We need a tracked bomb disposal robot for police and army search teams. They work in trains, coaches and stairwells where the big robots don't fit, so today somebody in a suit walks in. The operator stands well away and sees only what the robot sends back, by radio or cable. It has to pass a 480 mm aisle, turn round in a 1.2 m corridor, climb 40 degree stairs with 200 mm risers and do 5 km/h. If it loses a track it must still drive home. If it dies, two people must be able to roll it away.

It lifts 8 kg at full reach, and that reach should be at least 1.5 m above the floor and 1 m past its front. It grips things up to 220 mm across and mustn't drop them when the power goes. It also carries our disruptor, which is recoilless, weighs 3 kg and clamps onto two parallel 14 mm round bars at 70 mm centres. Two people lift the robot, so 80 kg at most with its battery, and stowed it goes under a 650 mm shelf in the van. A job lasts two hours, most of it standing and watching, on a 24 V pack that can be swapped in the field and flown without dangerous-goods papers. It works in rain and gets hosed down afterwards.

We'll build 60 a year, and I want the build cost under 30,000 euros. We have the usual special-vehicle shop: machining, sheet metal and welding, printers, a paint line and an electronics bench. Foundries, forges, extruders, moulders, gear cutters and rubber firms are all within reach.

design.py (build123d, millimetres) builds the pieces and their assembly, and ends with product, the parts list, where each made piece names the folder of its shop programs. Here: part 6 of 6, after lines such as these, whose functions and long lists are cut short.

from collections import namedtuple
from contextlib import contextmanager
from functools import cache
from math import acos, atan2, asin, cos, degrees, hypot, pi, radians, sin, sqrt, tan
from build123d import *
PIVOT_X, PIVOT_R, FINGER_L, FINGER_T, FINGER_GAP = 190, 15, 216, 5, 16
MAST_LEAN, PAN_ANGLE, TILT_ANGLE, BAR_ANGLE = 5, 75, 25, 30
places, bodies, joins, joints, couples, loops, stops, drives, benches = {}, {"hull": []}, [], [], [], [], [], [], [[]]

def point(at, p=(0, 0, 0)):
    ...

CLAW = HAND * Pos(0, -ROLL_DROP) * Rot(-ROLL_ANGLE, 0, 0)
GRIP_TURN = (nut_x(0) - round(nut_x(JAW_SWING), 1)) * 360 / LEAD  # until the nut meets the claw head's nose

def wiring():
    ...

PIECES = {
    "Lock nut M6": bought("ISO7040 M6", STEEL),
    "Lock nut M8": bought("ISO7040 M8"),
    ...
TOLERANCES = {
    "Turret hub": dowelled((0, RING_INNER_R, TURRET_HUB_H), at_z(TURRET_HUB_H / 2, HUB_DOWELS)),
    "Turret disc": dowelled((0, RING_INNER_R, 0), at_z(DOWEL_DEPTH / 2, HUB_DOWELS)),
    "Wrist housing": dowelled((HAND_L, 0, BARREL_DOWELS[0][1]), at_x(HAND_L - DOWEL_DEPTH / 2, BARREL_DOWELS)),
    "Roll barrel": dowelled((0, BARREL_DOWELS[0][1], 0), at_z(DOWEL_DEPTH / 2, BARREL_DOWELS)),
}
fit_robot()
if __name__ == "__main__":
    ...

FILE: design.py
    # Rails: the 24 V pack (its own 40 A fuse, plug, 40 A main fuse, main switch) feeds the logic rail VL (2 A; each board makes its own 3.3 V and
    # 12 V for its sensors, cameras, lamps and the radio) and the contactor. Behind the contactor lie the track driver (a 30 A fuse for each motor;
    # each takes 18 A at its rated torque, 26 A at low speed on stairs or when dragging, and 48 A for a fifth of a second), the arm rail VA (7.5 A;
    # the drivers keep their sum under it, and limit each joint's peak torque in place of a slip clutch) and the head and tool rail VH (2 A).
    # The breakers of VL, VA and VH reset by themselves.
    # Each driver fuses its own brake rail VK. The stop button and a switch on the controller, which opens when the link is lost, are in series
    # with the coils of the contactor and of the track driver's relay, which cuts the supply of the track brakes and so sets them.
    # The charging socket (5 A) lies behind the main switch: with that on, the charger fills the pack; with it off, the spare pack works the arm.
    # At full reach the 8 kg are to hold straight ahead once the rear has its ballast, which this model lacks, and 4 kg to the side. The controller works the load out from the shoulder's current and the joint
    # angles, and halts turret and reach at that limit, or when its lean sensor finds that a track lifts.
    # Joint driver 1: turret motor and sensor. 2: elbow and wrist motors and brakes, elbow sensor. 3: roll motor and brake, grip motor, wrist sensor,
    # claw and aiming cameras, lasers. 4: shoulder motor, brake and sensor. Track driver: both motors, brakes and encoders.
    # Controller: pan and tilt motors, zoom and rear cameras, microphone, speaker, radio. Power board: contactor coil, front camera.
    # CAN ends in 120 ohm at the track driver and at joint driver 3, whose end switch alone is closed. The tether has an RS-485 line of its own.
    # Each harness is named after what it reaches.
    product = {
        "name": "Tracked bomb disposal robot",
        "yearly": 60,
        "pieces": {name: spec if "bought" in spec else {"folder": name.lower().replace(" ", "_").replace("-", "_"), **spec} for name, spec in PIECES.items()},
        "tolerances": TOLERANCES,
        "bodies": bodies,
        "joins": joins,
        "joints": joints,
        "stops": stops,
        "loops": loops,
        "couples": couples,
        "drives": drives,
        "tools": [{"on": "Claw head-1", "at": point(CLAW, (PIVOT_X + FINGER_L - 32, 0)), "payload_kg": 8}],
        "harnesses": wiring(),
        "order": benches[0],
        "show": [
            {"move": {"left rear wheel": 360, "right rear wheel": 360, "pan": 180 - PAN_ANGLE}, "seconds": 1.2},
            {"move": {"shoulder": 80, "elbow": 80, "wrist": -150, "tilt": 25}, "seconds": 1.4},
            {"move": {"turret": 30, "shoulder": 137, "elbow": 100, "wrist": -190, "claw roll": 110, "jaws": GRIP_TURN, "tilt": 0}, "seconds": 1.4},
            {"move": {"jaws": 450}, "seconds": 0.8},
            {"move": {"turret": -50, "shoulder": 85, "elbow": 100, "wrist": -180, "claw roll": 20, "pan": 60}, "seconds": 1.6},
        ],
        "spec": {"grams": 68000, "size": [None, 430, None], "volts": 24, "run_hours": 2},
    }
